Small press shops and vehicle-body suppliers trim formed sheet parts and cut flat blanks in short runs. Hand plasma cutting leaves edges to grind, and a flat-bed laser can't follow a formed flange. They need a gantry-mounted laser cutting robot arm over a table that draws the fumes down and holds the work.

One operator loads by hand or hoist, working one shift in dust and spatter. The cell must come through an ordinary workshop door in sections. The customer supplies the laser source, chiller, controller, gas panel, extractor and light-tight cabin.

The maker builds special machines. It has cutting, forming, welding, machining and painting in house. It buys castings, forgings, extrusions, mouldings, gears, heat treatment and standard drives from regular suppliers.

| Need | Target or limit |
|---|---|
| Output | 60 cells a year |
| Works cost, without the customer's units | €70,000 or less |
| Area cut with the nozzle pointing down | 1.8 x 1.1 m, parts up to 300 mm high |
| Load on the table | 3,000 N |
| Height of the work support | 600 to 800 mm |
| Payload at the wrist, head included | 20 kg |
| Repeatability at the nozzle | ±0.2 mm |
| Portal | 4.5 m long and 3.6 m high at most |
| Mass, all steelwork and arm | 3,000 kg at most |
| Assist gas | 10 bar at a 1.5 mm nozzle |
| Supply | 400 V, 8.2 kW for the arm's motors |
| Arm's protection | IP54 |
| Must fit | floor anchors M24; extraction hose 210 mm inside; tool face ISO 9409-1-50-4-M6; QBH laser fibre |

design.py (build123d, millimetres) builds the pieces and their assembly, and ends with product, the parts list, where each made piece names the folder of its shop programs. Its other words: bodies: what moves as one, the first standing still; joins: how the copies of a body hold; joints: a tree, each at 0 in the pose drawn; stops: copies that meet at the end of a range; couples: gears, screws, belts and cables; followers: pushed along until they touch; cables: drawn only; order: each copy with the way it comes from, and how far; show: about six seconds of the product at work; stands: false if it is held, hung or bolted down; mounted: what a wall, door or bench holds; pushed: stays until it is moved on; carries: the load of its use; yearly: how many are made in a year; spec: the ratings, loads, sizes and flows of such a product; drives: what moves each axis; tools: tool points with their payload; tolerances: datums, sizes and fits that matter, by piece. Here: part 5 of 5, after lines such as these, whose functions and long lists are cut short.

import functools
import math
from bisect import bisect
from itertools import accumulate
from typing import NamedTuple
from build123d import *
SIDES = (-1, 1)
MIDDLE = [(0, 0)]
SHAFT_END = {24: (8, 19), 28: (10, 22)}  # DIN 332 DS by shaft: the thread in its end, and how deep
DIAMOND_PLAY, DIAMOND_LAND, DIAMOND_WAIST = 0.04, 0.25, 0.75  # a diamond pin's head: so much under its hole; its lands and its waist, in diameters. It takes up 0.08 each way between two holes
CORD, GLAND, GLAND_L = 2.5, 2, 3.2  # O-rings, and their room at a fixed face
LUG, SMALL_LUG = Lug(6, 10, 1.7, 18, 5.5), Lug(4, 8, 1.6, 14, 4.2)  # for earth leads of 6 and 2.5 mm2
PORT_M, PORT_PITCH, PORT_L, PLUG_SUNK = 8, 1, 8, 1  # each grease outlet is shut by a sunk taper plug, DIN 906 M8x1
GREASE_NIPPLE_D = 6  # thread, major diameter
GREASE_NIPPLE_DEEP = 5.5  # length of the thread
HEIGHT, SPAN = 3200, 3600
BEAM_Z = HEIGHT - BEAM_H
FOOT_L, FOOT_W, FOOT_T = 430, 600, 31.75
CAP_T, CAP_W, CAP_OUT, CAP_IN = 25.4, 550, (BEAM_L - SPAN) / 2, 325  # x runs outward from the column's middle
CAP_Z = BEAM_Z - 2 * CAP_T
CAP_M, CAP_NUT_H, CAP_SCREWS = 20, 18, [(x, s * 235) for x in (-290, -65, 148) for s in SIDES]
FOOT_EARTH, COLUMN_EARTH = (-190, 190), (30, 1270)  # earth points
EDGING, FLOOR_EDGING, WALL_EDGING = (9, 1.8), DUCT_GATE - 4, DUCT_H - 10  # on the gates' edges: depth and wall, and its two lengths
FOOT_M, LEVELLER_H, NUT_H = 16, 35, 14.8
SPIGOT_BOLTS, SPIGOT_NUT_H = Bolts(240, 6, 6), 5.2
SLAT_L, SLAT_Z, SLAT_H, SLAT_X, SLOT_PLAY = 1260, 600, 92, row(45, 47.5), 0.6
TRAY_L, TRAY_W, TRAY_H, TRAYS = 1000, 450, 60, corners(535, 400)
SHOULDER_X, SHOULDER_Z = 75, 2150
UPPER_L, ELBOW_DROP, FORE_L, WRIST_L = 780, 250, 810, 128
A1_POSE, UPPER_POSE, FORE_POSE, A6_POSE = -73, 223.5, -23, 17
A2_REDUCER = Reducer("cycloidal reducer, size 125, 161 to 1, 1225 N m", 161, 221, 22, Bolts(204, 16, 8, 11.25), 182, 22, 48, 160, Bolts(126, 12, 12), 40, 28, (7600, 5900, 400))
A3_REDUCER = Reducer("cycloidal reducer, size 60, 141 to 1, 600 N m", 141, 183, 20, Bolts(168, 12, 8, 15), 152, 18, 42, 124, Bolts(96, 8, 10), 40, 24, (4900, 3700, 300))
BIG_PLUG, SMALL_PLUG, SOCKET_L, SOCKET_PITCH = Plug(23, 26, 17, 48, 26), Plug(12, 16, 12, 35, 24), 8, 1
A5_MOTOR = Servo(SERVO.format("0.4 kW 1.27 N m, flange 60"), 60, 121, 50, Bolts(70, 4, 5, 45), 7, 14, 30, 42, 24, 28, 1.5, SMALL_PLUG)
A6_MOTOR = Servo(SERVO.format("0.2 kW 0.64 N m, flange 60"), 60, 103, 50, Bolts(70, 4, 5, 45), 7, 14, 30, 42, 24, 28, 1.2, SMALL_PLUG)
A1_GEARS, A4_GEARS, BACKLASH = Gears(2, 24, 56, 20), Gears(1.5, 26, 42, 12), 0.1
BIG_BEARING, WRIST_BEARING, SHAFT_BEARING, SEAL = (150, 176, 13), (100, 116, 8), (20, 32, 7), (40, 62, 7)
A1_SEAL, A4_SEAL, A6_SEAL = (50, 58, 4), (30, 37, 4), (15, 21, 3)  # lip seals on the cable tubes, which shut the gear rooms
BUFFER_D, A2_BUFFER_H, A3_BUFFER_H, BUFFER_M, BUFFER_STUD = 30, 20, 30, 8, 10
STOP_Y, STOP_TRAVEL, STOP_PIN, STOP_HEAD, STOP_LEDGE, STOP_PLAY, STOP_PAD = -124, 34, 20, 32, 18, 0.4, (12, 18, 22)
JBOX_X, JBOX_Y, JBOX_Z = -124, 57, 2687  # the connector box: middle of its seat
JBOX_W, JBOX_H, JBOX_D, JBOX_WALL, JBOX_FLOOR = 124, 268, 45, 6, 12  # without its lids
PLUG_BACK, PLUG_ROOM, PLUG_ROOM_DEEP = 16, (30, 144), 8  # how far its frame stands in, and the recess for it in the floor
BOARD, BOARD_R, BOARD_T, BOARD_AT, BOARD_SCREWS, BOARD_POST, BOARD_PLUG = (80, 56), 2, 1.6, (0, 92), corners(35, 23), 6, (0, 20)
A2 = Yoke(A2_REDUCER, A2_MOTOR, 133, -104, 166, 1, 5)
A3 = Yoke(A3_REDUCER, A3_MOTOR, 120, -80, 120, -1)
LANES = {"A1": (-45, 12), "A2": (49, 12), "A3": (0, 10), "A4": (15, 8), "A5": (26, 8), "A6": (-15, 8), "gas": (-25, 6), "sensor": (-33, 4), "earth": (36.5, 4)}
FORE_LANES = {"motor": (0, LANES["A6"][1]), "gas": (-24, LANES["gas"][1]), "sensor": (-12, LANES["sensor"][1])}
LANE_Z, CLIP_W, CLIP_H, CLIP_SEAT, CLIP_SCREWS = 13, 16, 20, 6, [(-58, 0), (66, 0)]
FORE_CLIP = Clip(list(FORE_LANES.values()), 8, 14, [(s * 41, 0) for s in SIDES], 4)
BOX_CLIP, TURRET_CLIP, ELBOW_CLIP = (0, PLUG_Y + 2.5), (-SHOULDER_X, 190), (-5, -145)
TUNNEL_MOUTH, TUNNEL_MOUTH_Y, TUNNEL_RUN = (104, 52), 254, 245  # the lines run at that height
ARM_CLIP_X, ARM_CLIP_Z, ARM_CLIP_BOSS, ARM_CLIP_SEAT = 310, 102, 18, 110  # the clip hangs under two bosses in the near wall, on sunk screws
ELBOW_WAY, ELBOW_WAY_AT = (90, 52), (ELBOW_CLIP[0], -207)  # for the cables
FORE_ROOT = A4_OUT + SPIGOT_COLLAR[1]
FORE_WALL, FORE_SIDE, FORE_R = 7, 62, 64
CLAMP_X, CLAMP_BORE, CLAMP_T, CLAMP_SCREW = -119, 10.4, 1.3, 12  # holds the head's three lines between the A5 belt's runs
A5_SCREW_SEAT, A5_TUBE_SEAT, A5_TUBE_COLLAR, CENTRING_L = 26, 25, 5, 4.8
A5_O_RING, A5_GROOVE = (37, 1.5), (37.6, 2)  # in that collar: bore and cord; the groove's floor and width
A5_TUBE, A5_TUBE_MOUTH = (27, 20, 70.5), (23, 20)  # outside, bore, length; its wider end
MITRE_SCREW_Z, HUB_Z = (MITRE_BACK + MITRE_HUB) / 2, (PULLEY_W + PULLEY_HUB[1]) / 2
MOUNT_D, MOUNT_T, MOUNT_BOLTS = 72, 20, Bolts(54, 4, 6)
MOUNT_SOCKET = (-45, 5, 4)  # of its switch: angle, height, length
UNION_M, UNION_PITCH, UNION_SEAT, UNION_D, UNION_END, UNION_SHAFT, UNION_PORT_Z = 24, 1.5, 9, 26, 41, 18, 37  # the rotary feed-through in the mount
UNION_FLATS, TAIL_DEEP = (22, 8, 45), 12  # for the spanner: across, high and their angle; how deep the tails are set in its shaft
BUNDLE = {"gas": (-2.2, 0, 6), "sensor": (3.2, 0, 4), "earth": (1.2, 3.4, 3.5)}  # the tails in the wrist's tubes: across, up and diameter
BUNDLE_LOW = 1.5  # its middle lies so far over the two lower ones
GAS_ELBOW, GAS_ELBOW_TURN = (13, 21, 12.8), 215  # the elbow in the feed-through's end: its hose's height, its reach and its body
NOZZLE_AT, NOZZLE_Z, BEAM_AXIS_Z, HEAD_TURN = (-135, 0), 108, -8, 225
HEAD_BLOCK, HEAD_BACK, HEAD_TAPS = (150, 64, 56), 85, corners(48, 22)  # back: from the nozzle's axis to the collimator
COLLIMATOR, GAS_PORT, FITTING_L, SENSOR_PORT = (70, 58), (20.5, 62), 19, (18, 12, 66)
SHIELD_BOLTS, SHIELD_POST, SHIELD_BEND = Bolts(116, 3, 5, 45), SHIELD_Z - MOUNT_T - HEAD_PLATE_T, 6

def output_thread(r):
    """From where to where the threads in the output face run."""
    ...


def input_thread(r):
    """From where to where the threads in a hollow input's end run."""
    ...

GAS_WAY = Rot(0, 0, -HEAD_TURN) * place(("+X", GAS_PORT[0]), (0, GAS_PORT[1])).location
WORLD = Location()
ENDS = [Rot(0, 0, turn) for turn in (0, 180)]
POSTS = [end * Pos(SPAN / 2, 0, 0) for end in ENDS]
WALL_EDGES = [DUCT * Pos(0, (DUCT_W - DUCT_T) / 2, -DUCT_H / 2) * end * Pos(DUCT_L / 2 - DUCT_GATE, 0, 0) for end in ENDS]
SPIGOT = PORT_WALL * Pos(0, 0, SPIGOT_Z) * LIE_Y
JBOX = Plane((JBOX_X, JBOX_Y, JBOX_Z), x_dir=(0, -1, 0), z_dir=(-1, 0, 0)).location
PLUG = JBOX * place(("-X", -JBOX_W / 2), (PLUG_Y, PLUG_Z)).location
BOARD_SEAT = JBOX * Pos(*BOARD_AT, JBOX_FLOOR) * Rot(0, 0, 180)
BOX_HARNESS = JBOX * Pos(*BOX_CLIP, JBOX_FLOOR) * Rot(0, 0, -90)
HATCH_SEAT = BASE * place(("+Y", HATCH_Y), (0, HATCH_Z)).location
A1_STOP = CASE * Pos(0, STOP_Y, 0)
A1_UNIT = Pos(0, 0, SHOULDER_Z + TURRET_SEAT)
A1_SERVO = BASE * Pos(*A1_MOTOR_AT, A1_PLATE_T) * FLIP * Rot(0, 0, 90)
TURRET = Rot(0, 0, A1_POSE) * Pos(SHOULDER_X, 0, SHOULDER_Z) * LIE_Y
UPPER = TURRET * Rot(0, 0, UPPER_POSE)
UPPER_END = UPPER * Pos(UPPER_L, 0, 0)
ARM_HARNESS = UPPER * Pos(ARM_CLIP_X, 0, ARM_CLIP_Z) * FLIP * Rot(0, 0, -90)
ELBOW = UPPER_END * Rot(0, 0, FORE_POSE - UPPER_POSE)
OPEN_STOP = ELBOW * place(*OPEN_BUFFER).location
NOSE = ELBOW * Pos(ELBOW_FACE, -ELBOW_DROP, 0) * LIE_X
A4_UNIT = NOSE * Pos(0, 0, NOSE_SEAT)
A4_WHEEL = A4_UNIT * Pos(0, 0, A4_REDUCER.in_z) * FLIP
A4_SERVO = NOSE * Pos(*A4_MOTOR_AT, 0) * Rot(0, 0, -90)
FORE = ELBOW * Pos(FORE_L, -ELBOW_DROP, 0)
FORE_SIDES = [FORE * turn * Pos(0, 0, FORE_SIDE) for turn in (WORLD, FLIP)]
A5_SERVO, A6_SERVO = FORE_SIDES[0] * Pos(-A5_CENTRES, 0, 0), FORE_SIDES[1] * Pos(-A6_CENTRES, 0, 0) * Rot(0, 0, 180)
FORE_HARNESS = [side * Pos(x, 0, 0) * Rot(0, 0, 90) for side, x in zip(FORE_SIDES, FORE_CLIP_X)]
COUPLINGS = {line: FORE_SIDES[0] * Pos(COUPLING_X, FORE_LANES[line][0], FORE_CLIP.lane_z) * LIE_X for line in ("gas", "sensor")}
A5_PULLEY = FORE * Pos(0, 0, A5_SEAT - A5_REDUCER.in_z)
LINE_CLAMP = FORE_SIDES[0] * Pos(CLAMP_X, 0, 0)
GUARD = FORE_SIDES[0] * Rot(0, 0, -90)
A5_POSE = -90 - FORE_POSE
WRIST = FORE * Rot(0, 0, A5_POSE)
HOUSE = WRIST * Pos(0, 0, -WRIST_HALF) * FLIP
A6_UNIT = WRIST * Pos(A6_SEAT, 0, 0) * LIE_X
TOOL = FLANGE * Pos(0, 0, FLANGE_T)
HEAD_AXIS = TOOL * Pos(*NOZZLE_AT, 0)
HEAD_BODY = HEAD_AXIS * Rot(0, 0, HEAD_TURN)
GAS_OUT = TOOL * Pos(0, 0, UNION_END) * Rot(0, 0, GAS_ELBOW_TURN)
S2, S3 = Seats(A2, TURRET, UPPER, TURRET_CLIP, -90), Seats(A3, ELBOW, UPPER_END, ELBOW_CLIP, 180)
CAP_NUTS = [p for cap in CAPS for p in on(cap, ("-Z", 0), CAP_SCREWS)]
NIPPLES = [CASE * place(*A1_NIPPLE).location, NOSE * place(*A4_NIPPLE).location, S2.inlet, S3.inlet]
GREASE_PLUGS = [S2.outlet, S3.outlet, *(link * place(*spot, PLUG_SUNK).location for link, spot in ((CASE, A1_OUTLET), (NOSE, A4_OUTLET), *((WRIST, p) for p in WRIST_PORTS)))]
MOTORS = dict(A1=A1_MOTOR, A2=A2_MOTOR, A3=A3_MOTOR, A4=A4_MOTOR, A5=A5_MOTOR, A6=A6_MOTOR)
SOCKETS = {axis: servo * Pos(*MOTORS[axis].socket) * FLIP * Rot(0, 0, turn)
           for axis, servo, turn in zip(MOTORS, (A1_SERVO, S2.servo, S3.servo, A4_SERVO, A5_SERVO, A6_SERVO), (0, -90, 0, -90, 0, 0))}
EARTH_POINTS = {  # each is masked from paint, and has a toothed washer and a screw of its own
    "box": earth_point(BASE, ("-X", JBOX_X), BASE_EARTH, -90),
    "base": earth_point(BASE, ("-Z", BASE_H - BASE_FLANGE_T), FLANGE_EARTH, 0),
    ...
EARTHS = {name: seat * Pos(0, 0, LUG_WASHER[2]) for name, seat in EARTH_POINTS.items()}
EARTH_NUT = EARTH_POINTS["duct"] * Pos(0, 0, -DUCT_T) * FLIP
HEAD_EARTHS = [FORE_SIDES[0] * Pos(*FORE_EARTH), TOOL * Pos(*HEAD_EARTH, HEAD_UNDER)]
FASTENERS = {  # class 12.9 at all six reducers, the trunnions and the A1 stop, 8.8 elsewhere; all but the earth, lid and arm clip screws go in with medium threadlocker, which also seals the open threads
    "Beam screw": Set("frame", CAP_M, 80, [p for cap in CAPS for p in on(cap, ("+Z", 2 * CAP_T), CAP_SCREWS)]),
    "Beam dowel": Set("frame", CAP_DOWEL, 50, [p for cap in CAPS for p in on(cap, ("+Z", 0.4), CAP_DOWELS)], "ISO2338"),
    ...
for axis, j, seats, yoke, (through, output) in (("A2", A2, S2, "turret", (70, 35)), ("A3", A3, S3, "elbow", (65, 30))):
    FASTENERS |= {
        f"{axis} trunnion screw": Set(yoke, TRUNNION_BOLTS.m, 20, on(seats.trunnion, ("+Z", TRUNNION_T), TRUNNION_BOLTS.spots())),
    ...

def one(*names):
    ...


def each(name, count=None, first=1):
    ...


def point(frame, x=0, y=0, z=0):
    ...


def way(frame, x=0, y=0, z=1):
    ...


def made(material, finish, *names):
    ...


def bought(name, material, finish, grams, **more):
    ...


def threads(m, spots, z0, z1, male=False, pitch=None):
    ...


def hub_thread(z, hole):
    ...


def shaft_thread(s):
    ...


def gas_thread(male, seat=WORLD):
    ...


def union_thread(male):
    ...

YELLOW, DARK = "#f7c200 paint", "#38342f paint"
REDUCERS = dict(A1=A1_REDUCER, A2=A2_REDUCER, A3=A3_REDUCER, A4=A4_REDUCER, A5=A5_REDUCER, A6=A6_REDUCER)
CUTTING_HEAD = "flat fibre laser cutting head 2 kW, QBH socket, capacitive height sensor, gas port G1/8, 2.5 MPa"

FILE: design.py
FEED_THROUGH = "rotary feed-through M24 x 1.5: rotary union for one gas line, bore 4, port G1/8, 2.5 MPa, with a slip ring of eight ways and potted tails 0.5 m"

pieces = {
    **made("structural steel S355", YELLOW, "Column", "Beam"),
    **made("mild steel S235", YELLOW, "Foot plate", "Foot gusset", "Cap plate", "Cap gusset", "Knee", "Diaphragm", "Beam end", "Beam gusset", "Mounting pad", "Cable duct",
           "Long rail", "Cross rail", "Leg", "Fork pocket", "Skid", "Floor sheet", "Side wall", "Port wall", "End wall", "Bearer", "Lifting eye", "Eye stay"),
    "Beam pad": {"folder": "cap_plate", "material": "mild steel S235", "finish": YELLOW},
    **made("mild steel S235", "blackened steel", "Slag tray", "Comb", "Slat"),
    **made("mild steel S235", "black paint", "Spigot flange", "Spigot", "Flue"),
    **made("mild steel S235", DARK, "Base hatch"),
    **made("mild steel S235", "zinc steel", "Line guard"),

    **made("structural steel S355", DARK, "Gear case"),
    **made("cast iron", DARK, "Base"),
    **made("ductile iron", YELLOW, "Turret"),
    **made("aluminium A356", YELLOW, "Turret cover", "Upper arm", "Joint cap", "Elbow", "Elbow cover", "Nose", "Forearm", "Forearm cover", "Wrist"),  # the links at T6, the covers as cast
    **made("aluminium 6061-T6", DARK, "Connector box"),
    **made("aluminium 6061-T6", YELLOW, "Head plate"),
    **made("aluminium 6061-T6", "aluminium", "A1 motor plate", "Wrist motor plate"),
    **made("aluminium 7075-T6", "aluminium", "A2 adaptor", "A3 adaptor", "A2 end plate", "A3 end plate", "A5 pulley", "Mitre housing", "A5 cable tube", "Centring ring", "Bearing spacer"),
    **made("aluminium 7075-T6", "grey anodised aluminium", "A6 cable tube"),
    **made("steel C45", "blackened steel", "A1 cable tube", "A4 cable tube"),
    **made("aluminium 7075-T6", YELLOW, "Forearm spigot"),
    **made("aluminium 5052-H32", "black anodised", "Spatter shield"),
    **made("alloy steel 42CrMo4", "steel", "A1 pinion", "A1 wheel", "A4 pinion", "A4 wheel", "Mitre shaft", "A6 input shaft"),
    **made("alloy steel 42CrMo4", "blackened steel", "Tool flange", "A1 stop pin", "Trunnion"),
    **made("acetal (POM)", "white plastic", "Cable clip"),
    **made("FR4", "green", "Backup board"),
    **made("mild steel S235", DARK, "Box lid", "Battery lid"),
    **made("acetal (POM)", "white plastic", "Arm clip", "Forearm clip"),
    **{name: {"bought": f"{s.kind} {'' if s.kind == 'ISO2338' else 'M'}{s.m}x{s.length}", "finish": "blackened steel" if s.m < 20 else "zinc steel"} for name, s in FASTENERS.items() if not s.shank},
    **{name: bought(f"diamond locating pin, hardened and ground, shank {s.shank[0]} p6 x {s.shank[1]}, head {s.m - DIAMOND_PLAY:g} x {s.length - s.shank[1]}", "steel", "ground steel", round(0.005 * s.m * s.shank[0] * s.length, 1))
       for name, s in FASTENERS.items() if s.shank},
    "Beam nut": {"bought": f"ISO4032 M{CAP_M}", "finish": "zinc steel"},
    "Lock nut": {"bought": f"ISO4032 M{FOOT_M}"},
    "Spigot nut": {"bought": f"ISO4032 M{SPIGOT_BOLTS.m}"},
    **{f"{name} O-ring": {"bought": f"ORING {d}x{CORD}", "material": "rubber NBR"} for name, d in (("A2", A2_REDUCER.body), ("A3", A3_REDUCER.body), ("Wrist", WRIST_BEARING[0]))},
    "A5 O-ring": {"bought": "ORING {}x{}".format(*A5_O_RING), "material": "rubber NBR"},
    "Cheek seal": bought("V-ring NBR, type L, for a shaft of 155 to 165", "rubber NBR", "black rubber", 16),
    "Grease nipple": bought("grease nipple M6, DIN 71412 A, straight", "steel", "zinc steel", 3.1, threads=threads(GREASE_NIPPLE_D, MIDDLE, -GREASE_NIPPLE_DEEP, 0, True)),
    "Grease plug": bought("taper screw plug DIN906 M8x1, steel, hexagon socket 4", "mild steel S235", "blackened steel", 2.5,
                          threads=[{"male": True, "d": PORT_M, "pitch": PORT_PITCH, "taper": "1:16", "from": [0, 0, 0], "to": [0, 0, -PORT_L]}]),
    "Earth terminal": bought("bare ring terminal 6 mm2, M6", "copper, tinned", "tin", 2.1),
    "Earth washer": bought("toothed lock washer DIN 6798 A, for M6", "spring steel", "zinc steel", 0.3),
    "Earth nut": {"bought": f"ISO4032 M{LUG.m}"},
    **{f"{name} edging": bought(f"edge protector clip, PVC on a steel core, self-gripping, for sheet of 1 to 2 mm, {length} long", "PVC", "black plastic", grams)
       for name, length, grams in (("Floor", FLOOR_EDGING, 8), ("Wall", WALL_EDGING, 1.2))},
    **{f"{name} motor plug": bought(f"hybrid motor plug M{plug.m}, angled, keyed, 630 V {amps} A, crimp contacts for power, brake and encoder", "brass", "nickel", grams,
                                    threads=threads(plug.m, MIDDLE, 1, SOCKET_L, pitch=SOCKET_PITCH)) for name, plug, amps, grams in (("Arm", BIG_PLUG, 30, 110), ("Wrist", SMALL_PLUG, 8, 30))},
    "Head earth terminal": bought("bare ring terminal 2.5 mm2, M4", "copper, tinned", "tin", 1.2),
    "Line clamp": bought("loop clamp, polyamide, for a bundle of 10 mm, screw M4", "PA6", "black plastic", 1.2),
    "Gas fitting": bought("straight hose coupling, push-in, all metal, FKM seals, thread G1/8, hose 6 mm, bore 4, 2.5 MPa", "brass", "nickel", 14, threads=gas_thread(True)),
    "Gas elbow": bought("elbow hose coupling, push-in, swivelling, all metal, FKM seals, thread G1/8, hose 6 mm, bore 4, 2.5 MPa", "brass", "nickel", 22, threads=gas_thread(True)),
    "Gas union": bought("straight hose union, push-in at both ends, all metal, FKM seals, hose 6 mm, bore 4, 2.5 MPa", "brass", "nickel", 20),
    "Sensor coupling": bought("inline plug and socket, round, keyed, latching, screened, 8 contacts, 30 V", "PA6", "black plastic", 5),
    "Levelling foot": bought("levelling foot M16 x 80, steel base 80, 800 kg", "steel", "zinc steel", 480, threads=threads(FOOT_M, MIDDLE, LEVELLER_H, LEVELLER_H + 80, True)),
    "Connector": bought("heavy-duty modular connector 24 B, 690 V 40 A power modules, signal modules, and a gas module with a metal coupling, bore 4, 1.5 MPa", "aluminium", "dark grey paint", 420),
    "Board post": bought("hexagon standoff M3 x 6, male-female", "brass", "brass", 1.2, threads=threads(3, MIDDLE, 0, -4, True) + threads(3, MIDDLE, BOARD_POST, 1)),
    "Shield post": bought("hexagon standoff M5 x 50, male-female", "steel", "blackened steel", 21, threads=threads(5, MIDDLE, 0, -8, True) + threads(5, MIDDLE, SHIELD_POST, SHIELD_POST - 10)),
    **{f"{axis} buffer": bought(f"stop buffer 30 x {h}, stud M8 x 10", "polyurethane on steel", "black rubber", 10 + h, threads=threads(BUFFER_M, MIDDLE, 0, -BUFFER_STUD, True))
       for axis, h in (("A2", A2_BUFFER_H), ("A3", A3_BUFFER_H), ("A3 open", A2_BUFFER_H))},
    "A1 stop pad": bought("buffer block 12 x 18 x 22, polyurethane 90 Shore A", "polyurethane", "black rubber", 6),
    **{f"{name} seal": bought("lip seal FKM, shaft {}, bore {}, {} wide".format(*size), "rubber FKM", "black rubber", grams)
       for name, size, grams in (("Input", SEAL, 22), ("A1", A1_SEAL, 5), ("A4", A4_SEAL, 3), ("A6", A6_SEAL, 1))},
    "Cheek bearing inner ring": bought("thin section bearing 150 x 176 x 13, radial, 23 kN", "bearing steel", "ground steel", 194),
    "Cheek bearing outer ring": bought("thin section bearing 150 x 176 x 13, radial, 23 kN", "bearing steel", "ground steel", 270),
    "Wrist bearing inner ring": bought("thin section bearing 100 x 116 x 8, four-point, 9.4 kN", "bearing steel", "ground steel", 55),
    "Wrist bearing outer ring": bought("thin section bearing 100 x 116 x 8, four-point, 9.4 kN", "bearing steel", "ground steel", 75),
    "Shaft bearing inner ring": {"bought": "BEARING 6804"},  # clearance C3, as both rings sit tight; with rubbing seals, 2RS: they shut the mitre gears' room toward the belt
    "Shaft bearing outer ring": {"bought": "BEARING 6804"},
    "A5 motor pulley": bought("timing pulley HTD 5M, 32 teeth, 9 mm belt, bore 14, keyway", "aluminium", "aluminium", 65, threads=hub_thread(-HUB_Z, A5_MOTOR.shaft)),
    "A6 motor pulley": bought("timing pulley HTD 5M, 32 teeth, 9 mm belt, bore 14, keyway", "aluminium", "aluminium", 65, threads=hub_thread(HUB_Z, A6_MOTOR.shaft)),
    "Mitre pulley": bought("timing pulley HTD 5M, 32 teeth, 9 mm belt, bore 20", "aluminium", "aluminium", 58, threads=hub_thread(-HUB_Z, SHAFT_BEARING[0])),
    "A5 belt": bought("timing belt round-tooth 5 mm, 9 wide, endless, 750 long, 150 teeth", "rubber", "black rubber", 23, flexible=True),
    "A6 belt": bought("timing belt round-tooth 5 mm, 9 wide, endless, 500 long, 100 teeth", "rubber", "black rubber", 15, flexible=True),
    "Mitre gear": bought("mitre gear, module 1.25, 32 teeth, hardened, bore 20", "alloy steel", "steel", 75, threads=hub_thread(MITRE_SCREW_Z, SHAFT_BEARING[0])),
    "Collision mount": bought("collision sensor ISO 9409-1-50, hollow, sprung, captive and self-resetting, two opening contacts 24 V", "aluminium", YELLOW, 300,
                              threads=threads(6, MOUNT_BOLTS.spots(), MOUNT_T, MOUNT_T - 10) + union_thread(False)),
    "Feed-through housing": bought(FEED_THROUGH, "stainless steel", "steel", 70, threads=union_thread(True) + gas_thread(False, Pos(0, 0, UNION_END))),
    "Feed-through shaft": bought(FEED_THROUGH, "stainless steel", "steel", 50),
    "Head body": bought(CUTTING_HEAD, "aluminium", YELLOW, 1150, threads=threads(6, HEAD_TAPS, MOUNT_T, MOUNT_T - 11) + gas_thread(False, GAS_WAY)),
    "Collimator": bought(CUTTING_HEAD, "aluminium", "black paint", 560),
    "Fold mirror": bought(CUTTING_HEAD, "copper", "copper", 140),
    "Focus lens": bought(CUTTING_HEAD, "glass", "clear", 12),
    "Cover glass": bought(CUTTING_HEAD, "glass", "clear", 10),
    "Nozzle insulator": bought(CUTTING_HEAD, "ceramic", "white ceramic", 30),
    "Nozzle": bought(CUTTING_HEAD, "copper", "copper", 35),
}
for axis, r in REDUCERS.items():
    s = MOTORS[axis]
    socket = threads(s.plug.m, [s.socket[:2]], s.socket[2] - 1, s.socket[2] - SOCKET_L, True, SOCKET_PITCH)
    pieces |= {
        f"{axis} reducer case": bought(r.name, "alloy steel", "grey steel", r.grams[0]),
        f"{axis} reducer output": bought(r.name, "bearing steel", "bright steel", r.grams[1], threads=threads(r.out_bolts.m, r.out_bolts.spots(), *output_thread(r))),
        f"{axis} reducer input": bought(r.name, "alloy steel", "bright steel", r.grams[2], threads=threads(r.in_bolts.m, r.in_bolts.spots(), *input_thread(r)) if r.in_bolts else []),
        f"{axis} motor stator": bought(s.name, "aluminium, laminated steel and copper", "black paint", round(560 * s.kg), threads=socket),
        f"{axis} motor rotor": bought(s.name, "steel and magnets", "bright steel", round(240 * s.kg), threads=shaft_thread(s) if s.shaft in SHAFT_END else []),
        f"{axis} motor brake": bought(s.name, "steel", "dark grey paint", round(160 * s.kg)),
        f"{axis} motor encoder": bought(s.name, "aluminium", "red paint", round(40 * s.kg))}


MOTOR_PLUGS = dict(zip(MOTORS, each("Arm motor plug", 3) + each("Wrist motor plug", 3)))


def motor_unit(axis):
    return one(f"{axis} motor stator", f"{axis} motor brake", f"{axis} motor encoder", f"{axis} motor rotor")


def motor_case(axis):
    """What stands still of a motor, and its plug."""
    return motor_unit(axis)[:-1] + [MOTOR_PLUGS[axis]]


def reducer_unit(axis):
    return one(f"{axis} reducer case", f"{axis} reducer output", f"{axis} reducer input")


HEAD_UNIT = one("Head body", "Collimator", "Fold mirror", "Focus lens", "Cover glass", "Nozzle insulator", "Nozzle")
bodies = {
    "frame": one("Beam", "Base"),
    "turret": one("Turret", "Turret cover", "A1 reducer case", "A2 reducer output", "A2 end plate", "Trunnion", "Cheek bearing inner ring", "Cheek seal", "Joint cap", "Cable clip")
    + each("A2 buffer", 2) + [f"Earth washer-{len(EARTHS)}", f"Earth terminal-{len(EARTHS)}", "Grease nipple-3"],
    "upper arm": one("Upper arm", "A2 adaptor", "A3 adaptor", "A2 reducer case", "A3 reducer case", "A2 O-ring", "A3 O-ring", "Arm clip") + each("Cheek bearing outer ring", 2) + each("Input seal", 2)
    + each("Grease plug", 2) + motor_case("A2") + motor_case("A3"),
    "elbow": one("Elbow", "Elbow cover", "A3 reducer output", "A3 end plate", "Nose", "A4 cable tube", "A4 reducer case", "A3 buffer", "A3 open buffer") + motor_case("A4")
    + ["Trunnion-2", "Cheek bearing inner ring-2", "Cheek seal-2", "Joint cap-2", "Cable clip-2", "Grease nipple-2", "Grease nipple-4", "Grease plug-4"],
    "forearm": one("Forearm", "Forearm spigot", "A4 reducer output", "A5 reducer case", "A5 belt", "A6 belt", "Wrist bearing outer ring", "Wrist O-ring", "Line clamp", "Line guard", "Head earth terminal")
    + one("Gas union", "Sensor coupling") + each("Forearm clip", 2) + each("Forearm cover", 2) + each("Wrist motor plate", 2) + motor_case("A5") + motor_case("A6"),
    "wrist": one("Wrist", "A5 reducer output", "A6 reducer case", "Mitre housing", "Wrist bearing inner ring", "A5 cable tube", "A5 O-ring", "A6 cable tube", "Centring ring", "Feed-through shaft")
    + each("Shaft bearing outer ring", 2) + each("Grease plug", 2, 5),
    "tool": one("Tool flange", "A6 seal", "Feed-through housing", "Gas elbow", "Gas fitting", "A6 reducer output", "Collision mount", "Head plate", "Spatter shield") + each("Shield post", 3) + HEAD_UNIT + ["Head earth terminal-2"],
    "A1 stop": one("A1 stop pin"),
    "A1 input": one("A1 reducer input", "A1 wheel", "A1 seal"),
    "A1 rotor": one("A1 motor rotor", "A1 pinion"),
    "A2 rotor": one("A2 motor rotor", "A2 reducer input"),
    "A3 rotor": one("A3 motor rotor", "A3 reducer input"),
    "A4 input": one("A4 reducer input", "A4 wheel", "A4 seal"),
    "A4 rotor": one("A4 motor rotor", "A4 pinion"),
    "A5 input": one("A5 reducer input", "A5 pulley"),
    "A5 rotor": one("A5 motor rotor", "A5 motor pulley"),
    "A6 input": one("A6 reducer input", "A6 input shaft") + ["Mitre gear-2"],
    "mitre shaft": one("Mitre shaft", "Mitre gear", "Bearing spacer", "Mitre pulley") + each("Shaft bearing inner ring", 2),
    "A6 rotor": one("A6 motor rotor", "A6 motor pulley"),
}
for name, group in FASTENERS.items():
    bodies[group.body] += each(name)


def joined(how, first, second):
    return [[a, b, how] for a in first for b in second]


def half(name, count, k):
    return each(name, count // 2, 1 + k * count // 2)


LONG_RAILS, CROSS_RAILS, SIDE_WALLS, BEARERS, COMBS, SLATS = each("Long rail", 2), each("Cross rail", 5), each("Side wall", 2), each("Bearer", 3), each("Comb", 3), each("Slat", len(SLAT_X))
# Covers, caps, hatch, connector box and its lids, gear case, motor and end plates, the A1 and A4 motors, nose and wrist close metal to metal on a bead of liquid gasket that runs round their screws
joins = [  # all welds are MAG fillet welds
    *joined("weld", one("Beam"), each("Diaphragm", 2) + each("Beam end", 2) + each("Beam pad", 2) + each("Beam gusset", 4) + one("Mounting pad")),
    *joined("weld", LONG_RAILS, CROSS_RAILS + one("Skid")),
    *[[f"{name}-{k + 1}", LONG_RAILS[k < 2], "weld"] for name in ("Leg", "Fork pocket") for k in range(4)],
    *joined("weld", each("Floor sheet", 2), LONG_RAILS + one("Flue")),
    *joined("weld", SIDE_WALLS, BEARERS + one("Port wall", "End wall")),
    *[[wall, rail, "weld"] for wall, rail in zip(SIDE_WALLS + one("Port wall", "End wall"), LONG_RAILS + CROSS_RAILS[::4])],
    *[[f"Lifting eye-{k + 1}", BEARERS[2 * (k < 2)], "weld"] for k in range(4)],
    *[[f"Eye stay-{k + 1}", other, "weld"] for k in range(4) for other in (f"Lifting eye-{k + 1}", "End wall-1" if k < 2 else "Port wall-1")],
    ["Spigot-1", "Spigot flange-1", "weld"],
    *joined("clamp", each("Floor edging", 2) + each("Wall edging", 2), one("Cable duct")),
    *[[f"Slag tray-{k + 1}", f"Floor sheet-{1 + (x > 0)}", "rests"] for k, (x, _) in enumerate(TRAYS)],
    *joined("rests", COMBS, BEARERS), *joined("rests", SLATS, COMBS[::2]),
    *joined("press", each("Base dowel"), one("Mounting pad")), *joined("press", one("Gear case dowel", "Gear case diamond pin", "A1 plate dowel", "A1 plate diamond pin"), one("Gear case")),
    *joined("press", one("Nose dowel", "Nose diamond pin"), one("Elbow")), *joined("press", one("Flange diamond pin", "A6 seal"), one("Tool flange")),
    *joined("press", each("Root dowel"), one("Forearm spigot")), ["Head plate diamond pin-1", "Head plate-1", "press"],
    ["A1 cable tube-1", "A1 motor plate-1", "press"], ["A4 cable tube-1", "Nose-1", "press"], ["A1 seal-1", "A1 wheel-1", "press"], ["A4 seal-1", "A4 wheel-1", "press"],
    ["A6 cable tube-1", "A5 cable tube-1", "glue"],  # with retaining compound, which also seals
    *joined("glue", each("A1 stop pad", 2), one("Gear case")),
    ["Wrist bearing inner ring-1", "Mitre housing-1", "press"],
    ["Wrist O-ring-1", "Forearm-1", "press"],  # squeezed in its gland
    *joined("press", each("Shaft bearing outer ring", 2), one("Mitre housing")), *joined("press", each("Shaft bearing inner ring", 2), one("Mitre shaft")),
]
for k, axis in enumerate(("A2", "A3")):
    joins += [
        *joined("weld", [f"Column-{k + 1}"], [f"Foot plate-{k + 1}", f"Cap plate-{k + 1}"]),
        *joined("weld", half("Foot gusset", 8, k), [f"Column-{k + 1}", f"Foot plate-{k + 1}"]),
        *joined("weld", half("Cap gusset", 8, k) + half("Knee", 4, k), [f"Column-{k + 1}", f"Cap plate-{k + 1}"]),
        *joined("weld", half("Beam gusset", 4, k), [f"Beam pad-{k + 1}"]),
        *joined("press", half("Beam dowel", 4, k), [f"Cap plate-{k + 1}"]),
        [f"Cheek bearing outer ring-{k + 1}", "Upper arm-1", "press"], [f"Input seal-{k + 1}", f"{axis} adaptor-1", "press"],
        [f"Cheek seal-{k + 1}", f"Trunnion-{k + 1}", "press"]]  # stretched over the neck


def hinge(name, on_body, moves, frame, travel=None):
    return {"name": name, "type": "hinge", "on": on_body, "moves": moves, "at": point(frame), "axis": way(frame), **({"range": travel} if travel else {})}


# safety-rated soft axis limits, ISO 10218-1 5.12.3, PL d: two channels watch each encoder's position and speed, and stop the axis as soon as it
# could no longer brake short of its limit (at full speed some 50 degrees before it). Automatic mode is barred after any loss of an encoder's
# count or change of a motor, until that axis has been checked on its zero mark at teaching speed; the brakes are tested at each start.
joints = [
    hinge("A1", "frame", "turret", A1_UNIT, [-185 - A1_POSE, 185 - A1_POSE]),
    hinge("A2", "turret", "upper arm", TURRET, [153 - UPPER_POSE, 403 - UPPER_POSE]),
    hinge("A3", "upper arm", "elbow", ELBOW, [-136, 64]),
    hinge("A4", "elbow", "forearm", A4_UNIT, [-350, 350]),
    hinge("A5", "forearm", "wrist", FORE, [-120 - A5_POSE, 120 - A5_POSE]),
    hinge("A6", "wrist", "tool", A6_UNIT, [-350 - A6_POSE, 350 - A6_POSE]),
    {"name": "A1 stop", "type": "slide", "on": "frame", "moves": "A1 stop", "at": point(A1_STOP), "axis": way(A1_STOP, 1, 0, 0), "range": [0, 2 * STOP_TRAVEL]},
    *[hinge(name, on_body, name, frame) for name, on_body, frame in (
        ("A1 input", "frame", A1_UNIT), ("A1 rotor", "frame", A1_SERVO), ("A2 rotor", "upper arm", S2.servo), ("A3 rotor", "upper arm", S3.servo), ("A4 input", "elbow", A4_UNIT), ("A4 rotor", "elbow", A4_SERVO),
        ("A5 input", "forearm", A5_PULLEY), ("A5 rotor", "forearm", A5_SERVO), ("A6 input", "wrist", A6_UNIT), ("mitre shaft", "wrist", HOUSE), ("A6 rotor", "forearm", A6_SERVO))],
]
couples = [
    *[{"follows": f"{axis} {part}", "drive": axis, "ratio": sense * REDUCERS[axis].ratio, "between": one(f"{axis} reducer input", f"{axis} reducer {out}"), "unit": True} for axis, part, sense, out in (
        ("A1", "input", 1, "case"), ("A2", "rotor", 1, "case"), ("A3", "rotor", -1, "output"), ("A4", "input", -1, "output"), ("A5", "input", -1, "output"), ("A6", "input", -1, "output"))],
    {"follows": "A1 rotor", "drive": "A1 input", "ratio": A1_GEARS.wheel / A1_GEARS.pinion, "between": one("A1 pinion", "A1 wheel")},
    {"follows": "A4 rotor", "drive": "A4 input", "ratio": -A4_GEARS.wheel / A4_GEARS.pinion, "between": one("A4 pinion", "A4 wheel")},
    {"follows": "A5 rotor", "drive": "A5 input", "between": one("A5 motor pulley", "A5 pulley"), "belt": "A5 belt-1"},
    {"follows": "mitre shaft", "drive": "A6 input", "ratio": -1, "between": each("Mitre gear", 2)},
    {"follows": "A6 rotor", "drive": "mitre shaft", "between": one("A6 motor pulley", "Mitre pulley"), "belt": "A6 belt-1"},  # it also follows A5, turn for turn
]
# Top speed in 0.6 s with 20 kg asks at most about 1100, 2050, 950, 100, 95 and 15 N m. Each reducer and gear pair runs in grease, in a sealed room,
# which is filled and run warm with its outlet open, so that no pressure is shut in.
drives = [{"joint": axis, "by": one(f"{axis} motor stator", f"{axis} motor rotor"), "rated": rated, "peak": peak, "speed": speed, "brake": True, **more} for axis, rated, peak, speed, more in (
    ("A1", 850, 2400, 195, {}), ("A2", 1225, 3000, 175, {}), ("A3", 550, 1500, 180, {}), ("A4", 76, 216, 360, {}), ("A5", 63, 137, 360, {}), ("A6", 21, 56, 550, {"with": "A5"}))]


# ---------------------------------------------------------------- cables
STAGGER = 0.6  # of the lanes in the A2 trunnion, where the flat harness changes its heading


def cable(d, finish, *legs):
    """A cable through corners (body, frame, x, y, z), each rounded to a little over three diameters."""
    spots = [(body, Vector(point(frame, *xyz))) for body, frame, *xyz in legs]
    ways = [(b - a).normalized() for (_, a), (_, b) in zip(spots, spots[1:])]
    through = [(*spots[0], ways[0])]
    for (body, corner), before, after in zip(spots[1:], ways, ways[1:]):
        back = 3.2 * d * math.tan(math.radians(before.get_angle(after)) / 2)
        through += [(body, corner - before * back, before), (body, corner + after * back, after)] if back > 1 else [(body, corner, after)]
    through.append((*spots[-1], ways[-1]))
    return {"d": d, "finish": finish, "through": [[body, [round(v, 2) for v in p], [round(v, 4) for v in w]] for body, p, w in through]}


def from_plug(lane):
    """From the connector, where its cores fan out, through the clip that grips it, and through the window."""
    return [("frame", BOX_HARNESS, lane, y, z) for y, z in ((PLUG_BACK - JBOX_W / 2, LANE_Z), (47, LANE_Z), (47, -55))]


def to_motor(body, axis, straight):
    """The last stretch of a motor's line, into its plug."""
    plug = MOTORS[axis].plug
    return [(body, SOCKETS[axis], plug.arm + x, 0, plug.high) for x in (straight, 0)]


def to_shoulder(in_tube, lane):
    """Down the hollow A1, along the cable box, through the clip under the turret's cover and into the A2 trunnion."""
    a, b, cover = in_tube[0] - SHOULDER_X, in_tube[1], A2.cheek + LANE_Z
    x, y, _ = (Rot(0, 0, UPPER_POSE) * Pos(-STAGGER * lane, lane, 0)).position
    level = TUNNEL_RUN + b / 2
    return [*from_plug(lane), ("frame", TURRET, a, JBOX_Z + BOX_CLIP[1] - lane - SHOULDER_Z, b), ("turret", TURRET, a, level, b),
            ("turret", TURRET, min(lane, TUNNEL_MOUTH[0] / 2 - 8) - SHOULDER_X, level, cover), *[("turret", S2.clip, lane, along, LANE_Z) for along in (14, -25)], ("turret", TURRET, x, y, cover)]


def arm_clip(lane, *alongs):
    return [("upper arm", ARM_HARNESS, lane, along, LANE_Z) for along in alongs]


def along_arm(lane, level=136):
    """Over the A2 motor, loose for half a metre, and through the upper arm's clip."""
    return [("upper arm", UPPER, -STAGGER * lane, lane, level), ("upper arm", UPPER, 62, lane, level), *arm_clip(lane, -150, 55)]


def to_elbow(in_tube, lane, level):
    """On through the upper arm, out of the A3 trunnion, through the clip under the elbow's cover, and down to a level in the elbow's room."""
    way = (lane + ELBOW_WAY_AT[0], ELBOW_WAY_AT[1])
    return [*to_shoulder(in_tube, lane), *along_arm(lane), ("upper arm", UPPER_END, -150, lane, 30), ("upper arm", UPPER_END, -65, lane, 30),
            ("upper arm", UPPER_END, -42, lane, A3.cheek + LANE_Z), ("elbow", S3.clip, lane, 25, LANE_Z), ("elbow", S3.cover, *way, LANE_Z), ("elbow", ELBOW, *way, level)]


def to_forearm(in_tube, lane, level, back, y, z):
    """In a loop to the back of that room and through the hollow A4, whose twist so falls on a metre of line."""
    return [*to_elbow(in_tube, lane, level), *[("elbow", ELBOW, back, y - ELBOW_DROP, high) for high in (level, z)], ("forearm", FORE, FORE_ROOT + 90, y, z)]


def past_motor(y, z, turn):
    """Beside the A5 motor, as far as the place where it turns toward a window."""
    return [("forearm", FORE, x, y, z) for x in (-380, turn)]


def to_coupling(line, corner):
    """Up through the near window, and through its clip into the coupling."""
    return [("forearm", FORE_SIDES[0], corner, FORE_LANES[line][0], FORE_CLIP.lane_z), ("forearm", COUPLINGS[line], 0, 0, -1)]


def through_wrist(line, x):
    """From x through the clamp, inside the A5 belt's loop, over its guard, and through the tubes in A5 and A6 into the feed-through."""
    y, up, _ = BUNDLE[line]
    clamped, over = FORE_SIDE + CLAMP_T + CLAMP_BORE / 2 + up, A5_TUBE_SEAT + A5_TUBE[2] + 6 + up
    return [("forearm", FORE, x, y, clamped), ("forearm", FORE, -92, y, clamped), ("forearm", FORE, -52, y, over), ("forearm", FORE, 1.5 * up, 1.5 * y, over),
            *[("wrist", WRIST, along, y, up - BUNDLE_LOW) for along in (up - BUNDLE_LOW, WRIST_L + TAIL_DEEP)]]


def tail(line, straight, x):
    """One of the feed-through's tails, from its coupling."""
    return [*[("forearm", COUPLINGS[line], 0, 0, z) for z in (1, straight)], *through_wrist(line, x)]


def from_union(angle, *reach):
    """Out of the side of the feed-through's housing, as far as each radius."""
    return [("tool", TOOL * Rot(0, 0, angle), r, 0, UNION_PORT_Z) for r in (UNION_D / 2, *reach)]


def from_lug(seat, straight, body="frame", size=LUG):
    return [(body, seat, size.length + x, 0, size.tube / 2) for x in (0, straight)]


def bond(first, second, straight, *between):
    """An earth lead of 6 mm2 from one point of the fixed steelwork to another."""
    return cable(ACROSS["earth"], EARTH, *from_lug(EARTHS[first], straight), *[("frame", *corner) for corner in between], *from_lug(EARTHS[second], straight)[::-1])


# The controller (3 x 400 V, 20 kVA with laser and chiller) stands in its own cabinet, with the main switch, the fuses and each output's overcurrent and earth
# fault trip; its leads go up the back of the left column on saddles, through the duct by its two gates, and end at the connector on the base.
# Rails: six drive outputs, 400 V, peak 25 A (A1), 30 A (A2), 15 A (A3), 6 A (A4), 4 A (A5), 2 A (A6); brakes 24 V, 3.6 A in all; encoders 5 V, 0.15 A from each drive;
# battery line 3.6 V, 0.3 mA in all, from the backup board's cell, which keeps the encoders' turn counts when the 5 V is off. No 5 V passes the board.
# Each motor has one line from its own drive: three phases and earth (2.5 mm2 for A1 and A2, 1.5 for A3, 0.75 for the rest), a pair from that drive's brake
# output, and a screened encoder lead with pairs for 5 V, data (which also reports the PTC) and the battery line. The lines are loose single cores in a
# braided sleeve, which bear the joints' twist. Each is gripped on both sides of every joint that it crosses, so no twist or pull reaches a plug.
# The battery line's cell has a room and a lid of its own, so it is changed with the controller on and the 400 V contacts shut away.
# Protective earth runs by leads of 6 mm2 from the connector to base and turret, from the base to the beam, from the beam to duct and both columns, from the
# right column to the table, and from the table to both outer combs, whose bare slats carry the workpiece; each link is tested at 10 A, to 0.1 ohm in all.
# Upper arm, elbow and forearm are earthed through their motors, and the head from the forearm by a lead of 2.5 mm2.
# Assist gas: 1 MPa at the head. The gas panel stands with the controller, and gives 230 Nl/min at 1.15 MPa at the connector; its relief valve opens at 1.35 MPa.
# All three gas hoses are flexible polyamide 12, 6 x 4, DIN 73378 PHL, for 2.7 MPa at 23 C and 1.5 MPa at 60 C. The whole line is free of oil, for oxygen.
# Gas, sensor and earth lines end at the feed-through on each side of A6, which so twists none of them. Its eight ways carry the height signal and its
# screen, both contacts of the collision sensor, and the earth on two. The height controller corrects the arm's path: the head has no lift axis.
# The stop buttons, the cabin's doors and the collision sensor, in two channels, take the drives' torque off, drop the brakes, shut the gas and inhibit the laser.
# The process fibre and its two water hoses come with the laser source, in one conduit: a balancer under the beam carries it, holders on elbow and head
# plate guide it and take its pull off the collimator, and the controller's ranges are narrowed to suit
POWER, EARTH = "orange rubber", "green rubber"
OFFSET, ACROSS = ({line: lane[k] for line, lane in LANES.items()} for k in range(2))
cables = [
    cable(ACROSS["A1"], POWER, *from_plug(OFFSET["A1"])[:-1], ("frame", BOX_HARNESS, OFFSET["A1"], 47, -85), *to_motor("frame", "A1", 85)),
    cable(ACROSS["A2"], POWER, *to_shoulder((-1, 15), OFFSET["A2"]), *along_arm(OFFSET["A2"], 120), *[("upper arm", ARM_HARNESS, OFFSET[line], 82, 92) for line in ("A2", "A1")],
          *arm_clip(OFFSET["A1"], 55, -150), *to_motor("upper arm", "A2", 12)),
    cable(ACROSS["A3"], POWER, *to_shoulder((-7, -3), OFFSET["A3"]), *along_arm(OFFSET["A3"]), *[("upper arm", UPPER_END, x, 0, 30) for x in (-150, -59)], *to_motor("upper arm", "A3", 77)),
    cable(ACROSS["A4"], POWER, *to_elbow((9, -6), OFFSET["A4"], 72), *[("elbow", ELBOW, -125, -222, z) for z in (72, -105)], *to_motor("elbow", "A4", 30)),  # its loop reaches out of the nose's seat
    cable(ACROSS["A5"], POWER, *to_forearm((18, -5), OFFSET["A5"], 60, -115, 8, 1), *past_motor(44, -12, -236), *to_motor("forearm", "A5", 68)),
    cable(ACROSS["A6"], POWER, *to_forearm((-17, -4), OFFSET["A6"], 84, -128, 0, -8), *past_motor(36, 10, -252),
          *[("forearm", FORE_SIDES[0], x, 0, FORE_CLIP.lane_z) for x in (-250, -198)], *to_motor("forearm", "A6", 9)),
    cable(ACROSS["gas"], "blue plastic", *to_forearm((2, -19), OFFSET["gas"], 96, -140, -7, 3), *past_motor(-40, 10, -256), *to_coupling("gas", -248)),  # assist gas
    cable(ACROSS["gas"], "blue plastic", *tail("gas", 27, -134)),
    cable(ACROSS["gas"], "blue plastic", *[("tool", GAS_OUT, x, 0, GAS_ELBOW[0]) for x in (4, 44)], *[("tool", HEAD_BODY * GAS_WAY, 0, 0, z) for z in (FITTING_L + 22, 2)]),  # in a spatter-proof sleeve, bowed for the head's give
    cable(ACROSS["sensor"], "black rubber", *to_forearm((-6, -20), OFFSET["sensor"], 104, -145, -7, -4), *past_motor(-38, -4, -240), *to_coupling("sensor", -238)),
    cable(ACROSS["sensor"], "black rubber", *tail("sensor", 24, -140)),

    cable(ACROSS["sensor"], "black rubber", *from_union(112, 38), ("tool", HEAD_AXIS, 60, *SENSOR_PORT[1:]), ("tool", HEAD_AXIS, *SENSOR_PORT)),  # height sensor
    cable(3, "black rubber", *from_union(MOUNT_SOCKET[0], 52), *[("tool", TOOL * Rot(0, 0, MOUNT_SOCKET[0]), r, 0, MOUNT_SOCKET[1]) for r in (52, MOUNT_D / 2 + MOUNT_SOCKET[2])]),  # collision sensor
    cable(4, "grey rubber", ("frame", JBOX, PLUG_BACK - JBOX_W / 2, 22, 37), ("frame", JBOX, 0, 22, 40), *[("frame", BOARD_SEAT, *BOARD_PLUG, z) for z in (28, BOARD_POST + BOARD_T)]),  # battery line and its sense
    cable(4, EARTH, *from_lug(EARTHS["box"], 8), ("frame", JBOX, -28, -54, 12), ("frame", JBOX, PLUG_BACK - JBOX_W / 2, -54, 12)),
    cable(ACROSS["earth"], EARTH, *to_shoulder((7, -18), OFFSET["earth"])[:-2], ("turret", S2.clip, OFFSET["earth"], -14, LANE_Z), *from_lug(EARTHS["turret"], 8, "turret")[::-1]),
    cable(BUNDLE["earth"][2], EARTH, *from_lug(HEAD_EARTHS[0], 10, "forearm", SMALL_LUG), *through_wrist("earth", -134)),
    cable(BUNDLE["earth"][2], EARTH, *from_union(145, 19), *from_lug(HEAD_EARTHS[1], 8, "tool", SMALL_LUG)[::-1]),
    bond("base", "beam at base", 28),
    bond("duct", "beam at duct", 15),
    *[bond(f"column {k}", f"beam {k}", 12, *[(Pos(post.position), COLUMN_EARTH[0], CAP_W / 2 + 14, z) for z in (CAP_Z - 14, BEAM_Z + 14)]) for k, post in enumerate(POSTS)],
    bond("leg", "foot", 32, (WORLD, 1170, 600, 2), (EARTH_POINTS["foot"], 80, 0, 2 - FOOT_T)),
    *[bond(f"stay {k}", f"comb {k}", 21) for k in range(2)],
]


# ---------------------------------------------------------------- order of assembly
def put(names, frame=WORLD, travel=100, x=0, y=0, z=1):
    return {"put": [names] if isinstance(names, str) else names, "from": way(frame, x, y, z if not (x or y) else 0), "travel": travel}


def fit(name, part=slice(None), sense=1):
    """Drives a set of screws or dowels, all along the axis of the first."""
    group = FASTENERS[name]
    return put(each(name)[part], group.places[part][0], group.length + 4, z=sense)


def aside(name, *steps):
    return {"group": name, "steps": [{"put": steps[0] if isinstance(steps[0], list) else [steps[0]]}, *steps[1:]]}


def plug(k):
    return put(f"Grease plug-{k}", GREASE_PLUGS[k - 1], 12)


def column_steps(k):
    post = POSTS[k]
    feet, caps = half("Foot gusset", 8, k), half("Cap gusset", 8, k)
    return aside(f"column {k + 1}", f"Foot plate-{k + 1}", put(f"Column-{k + 1}"), put(feet[:2], post, y=1), put(feet[2:], post, y=-1), put(f"Cap plate-{k + 1}"),
                 put(caps[:2], post, y=1), put(caps[2:], post, y=-1), put(half("Knee", 4, k), post, x=-1))


def yoke_steps(axis, k, seats):
    """Trunnion from the near side, then drive, end plate and cap from the far side; the trunnion is screwed tight last, once the reducer has set the axis."""
    return [
        aside(f"{axis} support", f"Trunnion-{k}", put(f"Cheek seal-{k}", seats.trunnion, 25, z=-1)),
        put(f"@{axis} support", seats.trunnion, 60), put(f"Cable clip-{k}", seats.clip, 25), fit(f"{axis} clip screw"),
        aside(f"{axis} drive", f"{axis} adaptor-1", plug(k), put(f"Input seal-{k}", seats.adaptor, 40), put(motor_unit(axis), seats.adaptor, 70, z=-1), fit(f"{axis} motor screw"),
              put(f"{axis} reducer input-1", seats.adaptor, 70), fit(f"{axis} gear screw"), put(f"{axis} O-ring-1", seats.adaptor, 30), put(reducer_unit(axis)[:-1], seats.adaptor, 80)),
        put(f"@{axis} drive", seats.adaptor, 360), fit(f"{axis} reducer screw"),
        put(f"{axis} end plate-1", seats.plate, 30), fit(f"{axis} output screw"), fit(f"{axis} end plate screw"), fit(f"{axis} trunnion screw"),
        put(f"Grease nipple-{k + 2}", seats.inlet, 10), put(f"Joint cap-{k}", seats.cap, 30), fit(f"{axis} cap screw")]


def wrist_motor_steps(axis, k, servo):
    return [
        aside(f"{axis} motor", f"Wrist motor plate-{k + 1}", put(motor_unit(axis), servo, 40, z=-1), fit(f"{axis} motor screw"), put(f"{axis} motor pulley-1", servo, 35), fit(f"{axis} set screw")),
        put(f"@{axis} motor", servo, 135), fit("Motor plate screw", slice(4 * k, 4 * k + 4)), {"put": [f"{axis} belt-1"], "in_place": "wound"}]


def earth_steps(*names, clear=16, onward=()):
    """At each of these points a washer, a terminal and their screw; onward is the way out from clear of it."""
    steps = []
    for name in names:
        k = list(EARTHS).index(name) + 1
        screw = "Turret earth screw-1" if name == "turret" else f"Earth screw-{k}"
        steps += [{"put": [copy], "path": [way(EARTHS[name], z=clear), *onward]} for copy in (f"Earth washer-{k}", f"Earth terminal-{k}", screw)]
    return steps


def plug_in(axis):
    return put(MOTOR_PLUGS[axis], SOCKETS[axis], 2 * SOCKET_L)


# The harness is snapped into the arm clip on the bench, and drawn into the upper arm with it; its ends, with their contacts crimped on, are threaded through each
# joint as that is built, and only then get their plugs' housings. The A4 motor is plugged in before the nose goes on, on the slack of its line; the others through
# hatch, trunnions and windows. The feed-through's tails are threaded back through the wrist, joined and leak-tested before the forearm's covers go on.
order = [
    column_steps(0), column_steps(1), {"put": ["@column 1"]}, put("@column 2"),
    aside("beam", "Beam-1", *[put(f"{name}-{k + 1}", end, travel, x=1) for k, end in enumerate(ENDS) for name, travel in (("Diaphragm", 360), ("Beam end", 50))],
          put(each("Beam pad", 2) + one("Mounting pad"), z=-1), put(each("Beam gusset", 4)), fit("Base dowel"),
          aside("duct", "Cable duct-1", *earth_steps("duct"), put("Earth nut-1", EARTH_NUT, 12), put(each("Floor edging", 2), travel=12, y=1),
                *[put(f"Wall edging-{k + 1}", edge, 12, x=1) for k, edge in enumerate(WALL_EDGES)]),
          put("@duct", z=-1), fit("Duct screw"), *earth_steps("beam at base", "beam at duct", "beam 0", "beam 1")),
    put("@beam"), fit("Beam dowel"), fit("Beam screw"),
    *[{"put": [f"Beam nut-{k + 1}" for k, nut in enumerate(CAP_NUTS) if s * nut.position.Y > 0], "path": [[0, 0, -35], [0, s * 300, 0]]} for s in SIDES],
    *earth_steps("column 0", "column 1"),
    aside("base", "Base-1", *earth_steps("base"), aside("case", "Gear case-1", fit("Gear case dowel"), fit("Gear case diamond pin"), fit("A1 plate dowel"), fit("A1 plate diamond pin"), put("Grease nipple-1", NIPPLES[0], 10), plug(3),
                                   put(each("A1 stop pad", 2), travel=30), put("A1 stop pin-1", travel=50)), put("@case", z=-1), fit("Gear case screw"),
          aside("turret", "Turret-1", put(reducer_unit("A1")), fit("A1 reducer screw"), fit("A1 stop screw"), put(each("A2 buffer", 2), travel=15, z=-1), *earth_steps("turret")),
          put("@turret", z=-1), fit("A1 carrier screw"), aside("A1 wheel", "A1 wheel-1", put("A1 seal-1", travel=30)), put("@A1 wheel", travel=340), fit("A1 wheel screw"),
          aside("A1 drive", "A1 motor plate-1", put("A1 cable tube-1", travel=130),
                aside("A1 motor", motor_unit("A1"), put("A1 pinion-1", travel=50, z=-1), fit("A1 set screw")), put("@A1 motor", travel=60), fit("A1 motor screw")),
          put("@A1 drive", travel=420), fit("A1 plate screw"), plug_in("A1"), put("Base hatch-1", HATCH_SEAT, 20), fit("Hatch screw"), *earth_steps("box"),
          aside("upper arm", "Upper arm-1", *[put([f"Cheek bearing inner ring-{k + 1}", f"Cheek bearing outer ring-{k + 1}"], seats.bearing, 20) for k, seats in enumerate((S2, S3))],
                {"put": ["Arm clip-1"], "path": [way(UPPER, z=-40), way(UPPER, -ARM_CLIP_X, 0, 0), way(UPPER, z=-200)]}, fit("Arm clip screw")),
          put("@upper arm", UPPER, 320, x=1), *yoke_steps("A2", 1, S2), plug_in("A2"),
          aside("elbow", "Elbow-1", fit("Nose dowel"), fit("Nose diamond pin"), put("A3 open buffer-1", OPEN_STOP, 15)),
          put("@elbow", UPPER, 320, x=1), *yoke_steps("A3", 2, S3), plug_in("A3"),
          aside("A4 drive", "Nose-1", aside("A4 reducer", reducer_unit("A4"), put("A4 wheel-1", A4_WHEEL, 20), put("A4 seal-1", A4_WHEEL, 10), fit("A4 wheel screw")),
                put("@A4 reducer", NOSE, 90), fit("A4 reducer screw"),
                put("A4 cable tube-1", NOSE, 115, z=-1), aside("A4 motor", motor_unit("A4"), put("A4 pinion-1", NOSE, 30), fit("A4 set screw")), put("@A4 motor", NOSE, 40, z=-1), fit("A4 motor screw"),
                put("Forearm spigot-1", NOSE, 20), fit("A4 output screw"), fit("Root dowel"), put("A3 buffer-1", NOSE, 15, y=1), put("Grease nipple-2", NIPPLES[1], 10), plug(4), plug_in("A4")),
          put("@A4 drive", NOSE, 200), fit("Nose screw"),
          aside("forearm", "Forearm-1", put("Wrist-1", WRIST, 130, x=1), aside("A5 tube", "A5 cable tube-1", put("A5 O-ring-1", WRIST, 75)), put("@A5 tube", WRIST, 80), put("Centring ring-1", WRIST, 70),
                aside("A5 reducer", reducer_unit("A5"), put("A5 pulley-1", A5_PULLEY, 15), fit("A5 pulley screw")), put("@A5 reducer", FORE, 70), fit("A5 reducer screw"), fit("A5 output screw"),
                aside("A6 reducer", reducer_unit("A6"), put("A6 input shaft-1", A6_UNIT, 15, z=-1), fit("A6 shaft screw"), put("Mitre gear-2", A6_UNIT, 25, z=-1), fit("Mitre wheel set screw")),
                put("@A6 reducer", A6_UNIT, 90), fit("A6 reducer screw"),
                aside("mitre drive", "Mitre housing-1", put(one("Wrist bearing inner ring", "Wrist bearing outer ring"), HOUSE, 20, z=-1),
                      aside("mitre shaft", "Mitre shaft-1", put("Mitre gear-1", HOUSE, 70), fit("Mitre pinion set screw"), put(one("Shaft bearing inner ring", "Shaft bearing outer ring"), HOUSE, 55),
                            put("Bearing spacer-1", HOUSE, 45)),
                      put("@mitre shaft", HOUSE, 60, z=-1), put(["Shaft bearing inner ring-2", "Shaft bearing outer ring-2"], HOUSE, 32), put("Mitre pulley-1", HOUSE, 30), fit("Mitre pulley set screw")),
                put("Wrist O-ring-1", HOUSE, 30), put("@mitre drive", HOUSE, 55), fit("Mitre housing screw"),
                *[step for k, clip in enumerate(FORE_HARNESS) for step in (put(f"Forearm clip-{k + 1}", clip, 20), fit("Forearm clip screw", slice(2 * k, 2 * k + 2)))],
                *wrist_motor_steps("A5", 0, A5_SERVO), *wrist_motor_steps("A6", 1, A6_SERVO),
                put("Line guard-1", GUARD, 45), fit("Guard screw"), plug(5), plug(6), put("A6 cable tube-1", TOOL, 120),
                aside("flange", "Tool flange-1", put("A6 seal-1", TOOL, 10, z=-1), fit("Flange diamond pin")), put("@flange", TOOL, 15), fit("Flange screw"),
                put("Collision mount-1", TOOL, 15), fit("Mount screw"), put(one("Feed-through housing", "Feed-through shaft"), TOOL, 35),
                put("Line clamp-1", LINE_CLAMP, 20), fit("Clamp screw"), put("Head earth terminal-1", HEAD_EARTHS[0], 10), fit("Forearm earth screw")),
          put("@forearm", NOSE, 70), *[fit("Root screw", slice(k, k + 2)) for k in range(0, 8, 2)], plug_in("A5"), plug_in("A6"),
          {"put": one("Gas union", "Sensor coupling"), "path": [way(FORE, 0, 14, 0), way(FORE, z=50)]},
          put("Turret cover-1", S2.cover, 40), fit("Turret cover screw"), put("Elbow cover-1", S3.cover, 40), fit("Elbow cover screw"),
          *[step for k, side in enumerate(FORE_SIDES) for step in (put(f"Forearm cover-{k + 1}", side, 45), fit("Forearm cover screw", slice(6 * k, 6 * k + 6)))]),
    put("@base", travel=40, z=-1), *[{"put": half("Base screw", 4, k), "path": [[0, 0, -60], [0, s * 700, 0]]} for k, s in enumerate((1, -1))],
    aside("connector box", "Connector box-1", put(each("Board post", 4), BOARD_SEAT, 50), put("Backup board-1", BOARD_SEAT, 50), fit("Board screw"),
          put("Cable clip-3", BOX_HARNESS, 45), fit("Box clip screw"), put("Connector-1", PLUG, 25), fit("Connector screw")),
    {"put": ["@connector box"], "path": [[-130, 0, 0], [0, -700, 0]]},
    *[{"put": [screw], "path": [[-60, 0, 0], [0, -700, 0]]} for screw in each("Box screw")],
    {"put": one("Box lid", "Battery lid"), "path": [[-20, 0, 0], [0, -700, 0]]}, fit("Lid screw"),
    aside("head", "Head plate-1", fit("Head plate diamond pin"), put(HEAD_UNIT, TOOL, 90, z=-1), fit("Head screw"), put("Gas fitting-1", HEAD_BODY * GAS_WAY, 8), put(each("Shield post", 3), TOOL, 15),
          put("Head earth terminal-2", TOOL, 10), fit("Head earth screw")),
    put("@head", TOOL, 40), fit("Head plate screw"), put("Gas elbow-1", TOOL, 10), put("Spatter shield-1", TOOL, 60), fit("Shield screw"),
    aside("table", "Long rail-1", put(CROSS_RAILS, y=1), put("Long rail-2", y=1), put(each("Leg", 4) + each("Fork pocket", 4) + one("Skid"), z=-1), put(each("Floor sheet", 2)), put("Flue-1"),
          put("Side wall-1", y=-1), put(BEARERS, y=1), put(each("Lifting eye", 4), travel=200), put(each("Eye stay", 4), travel=220),
          put("Side wall-2", y=1), put("Port wall-1", x=-1), put("End wall-1", x=1),
          aside("spigot", "Spigot flange-1", put("Spigot-1", SPIGOT, 20)), put("@spigot", SPIGOT, 30), fit("Spigot screw"),
          *[{"put": [f"Spigot nut-{k + 1}"], "path": [way(SPIGOT, z=-20), way(SPIGOT, -x, -y, 0), way(SPIGOT, z=200)]} for k, (x, y) in enumerate(SPIGOT_BOLTS.spots())],  # through the port
          aside("feet", each("Levelling foot", 4), put(each("Lock nut", 4), travel=70)), put("@feet", travel=60, z=-1),
          put(each("Slag tray", 4), travel=500), put(COMBS, travel=150),
          *earth_steps("stay 0", "stay 1", "comb 0", "comb 1", clear=70, onward=([0, 0, 30], [-70, 0, 0], [0, 0, 150])), put(SLATS, travel=80)),
    put("@table", travel=1500, y=-1), *earth_steps("foot", "leg"),
]

product = {
    "name": "Portal laser cutting robot",
    "yearly": 60,
    "pieces": pieces,
    "bodies": bodies,
    "joins": joins,
    "joints": joints,
    "stops": [{"joint": "A1 stop", "at": end, "between": ["A1 stop pin-1", pad]} for end, pad in zip((2 * STOP_TRAVEL, 0), each("A1 stop pad", 2))],
    "followers": [{"joint": "A1 stop", "between": one("A1 stop pin", "A1 stop screw"), "pushed": True}],
    "couples": couples,
    "drives": drives,
    "tools": [{"on": "Tool flange-1", "at": point(TOOL, z=50), "payload_kg": 20}],
    "tolerances": {"together": [["Forearm spigot", "Forearm"]]},
    "cables": cables,
    "order": order,
    "stands": False,
    "mounted": each("Foot plate", 2) + each("Levelling foot", 4),
    "show": [
        {"move": {"A1": -14, "A2": 9.4, "A3": -13.3, "A5": 4}, "seconds": 0.8},
        {"move": {"A1": -28, "A2": 18.2, "A3": -16.3, "A5": -1.9}, "seconds": 0.5, "steady": True},
        {"move": {"A1": -33.6, "A2": 27, "A3": -21.1, "A5": -5.9}, "seconds": 0.5, "steady": True},
        {"move": {"A1": 156, "A6": 190}, "seconds": 2.2, "steady": True},
        {"move": {"A1": 123, "A2": 30, "A3": -15, "A4": 23, "A5": -19, "A6": 60}, "seconds": 0.8},
        {"move": {"A1": 80, "A2": 38, "A3": -20, "A4": -25, "A5": -30, "A6": 0}, "seconds": 1},
        {"move": {"A1": 0, "A2": 0, "A3": 0, "A4": 0, "A5": 0, "A6": 0}, "seconds": 1.2}],
    "carries": [{"on": SLATS, "newtons": 3000}],
    "spec": {"size": [SPAN + FOOT_L, None, HEIGHT], "grams": 2500000, "volts": 400, "watts": 8200,
             "flows": [{"of": "air", "bar": 10, "in": point(HEAD_BODY * GAS_WAY, z=FITTING_L - 2), "out": point(HEAD_AXIS, z=NOZZLE_Z - 1), "bore": 1.5}]},  # assist gas
}
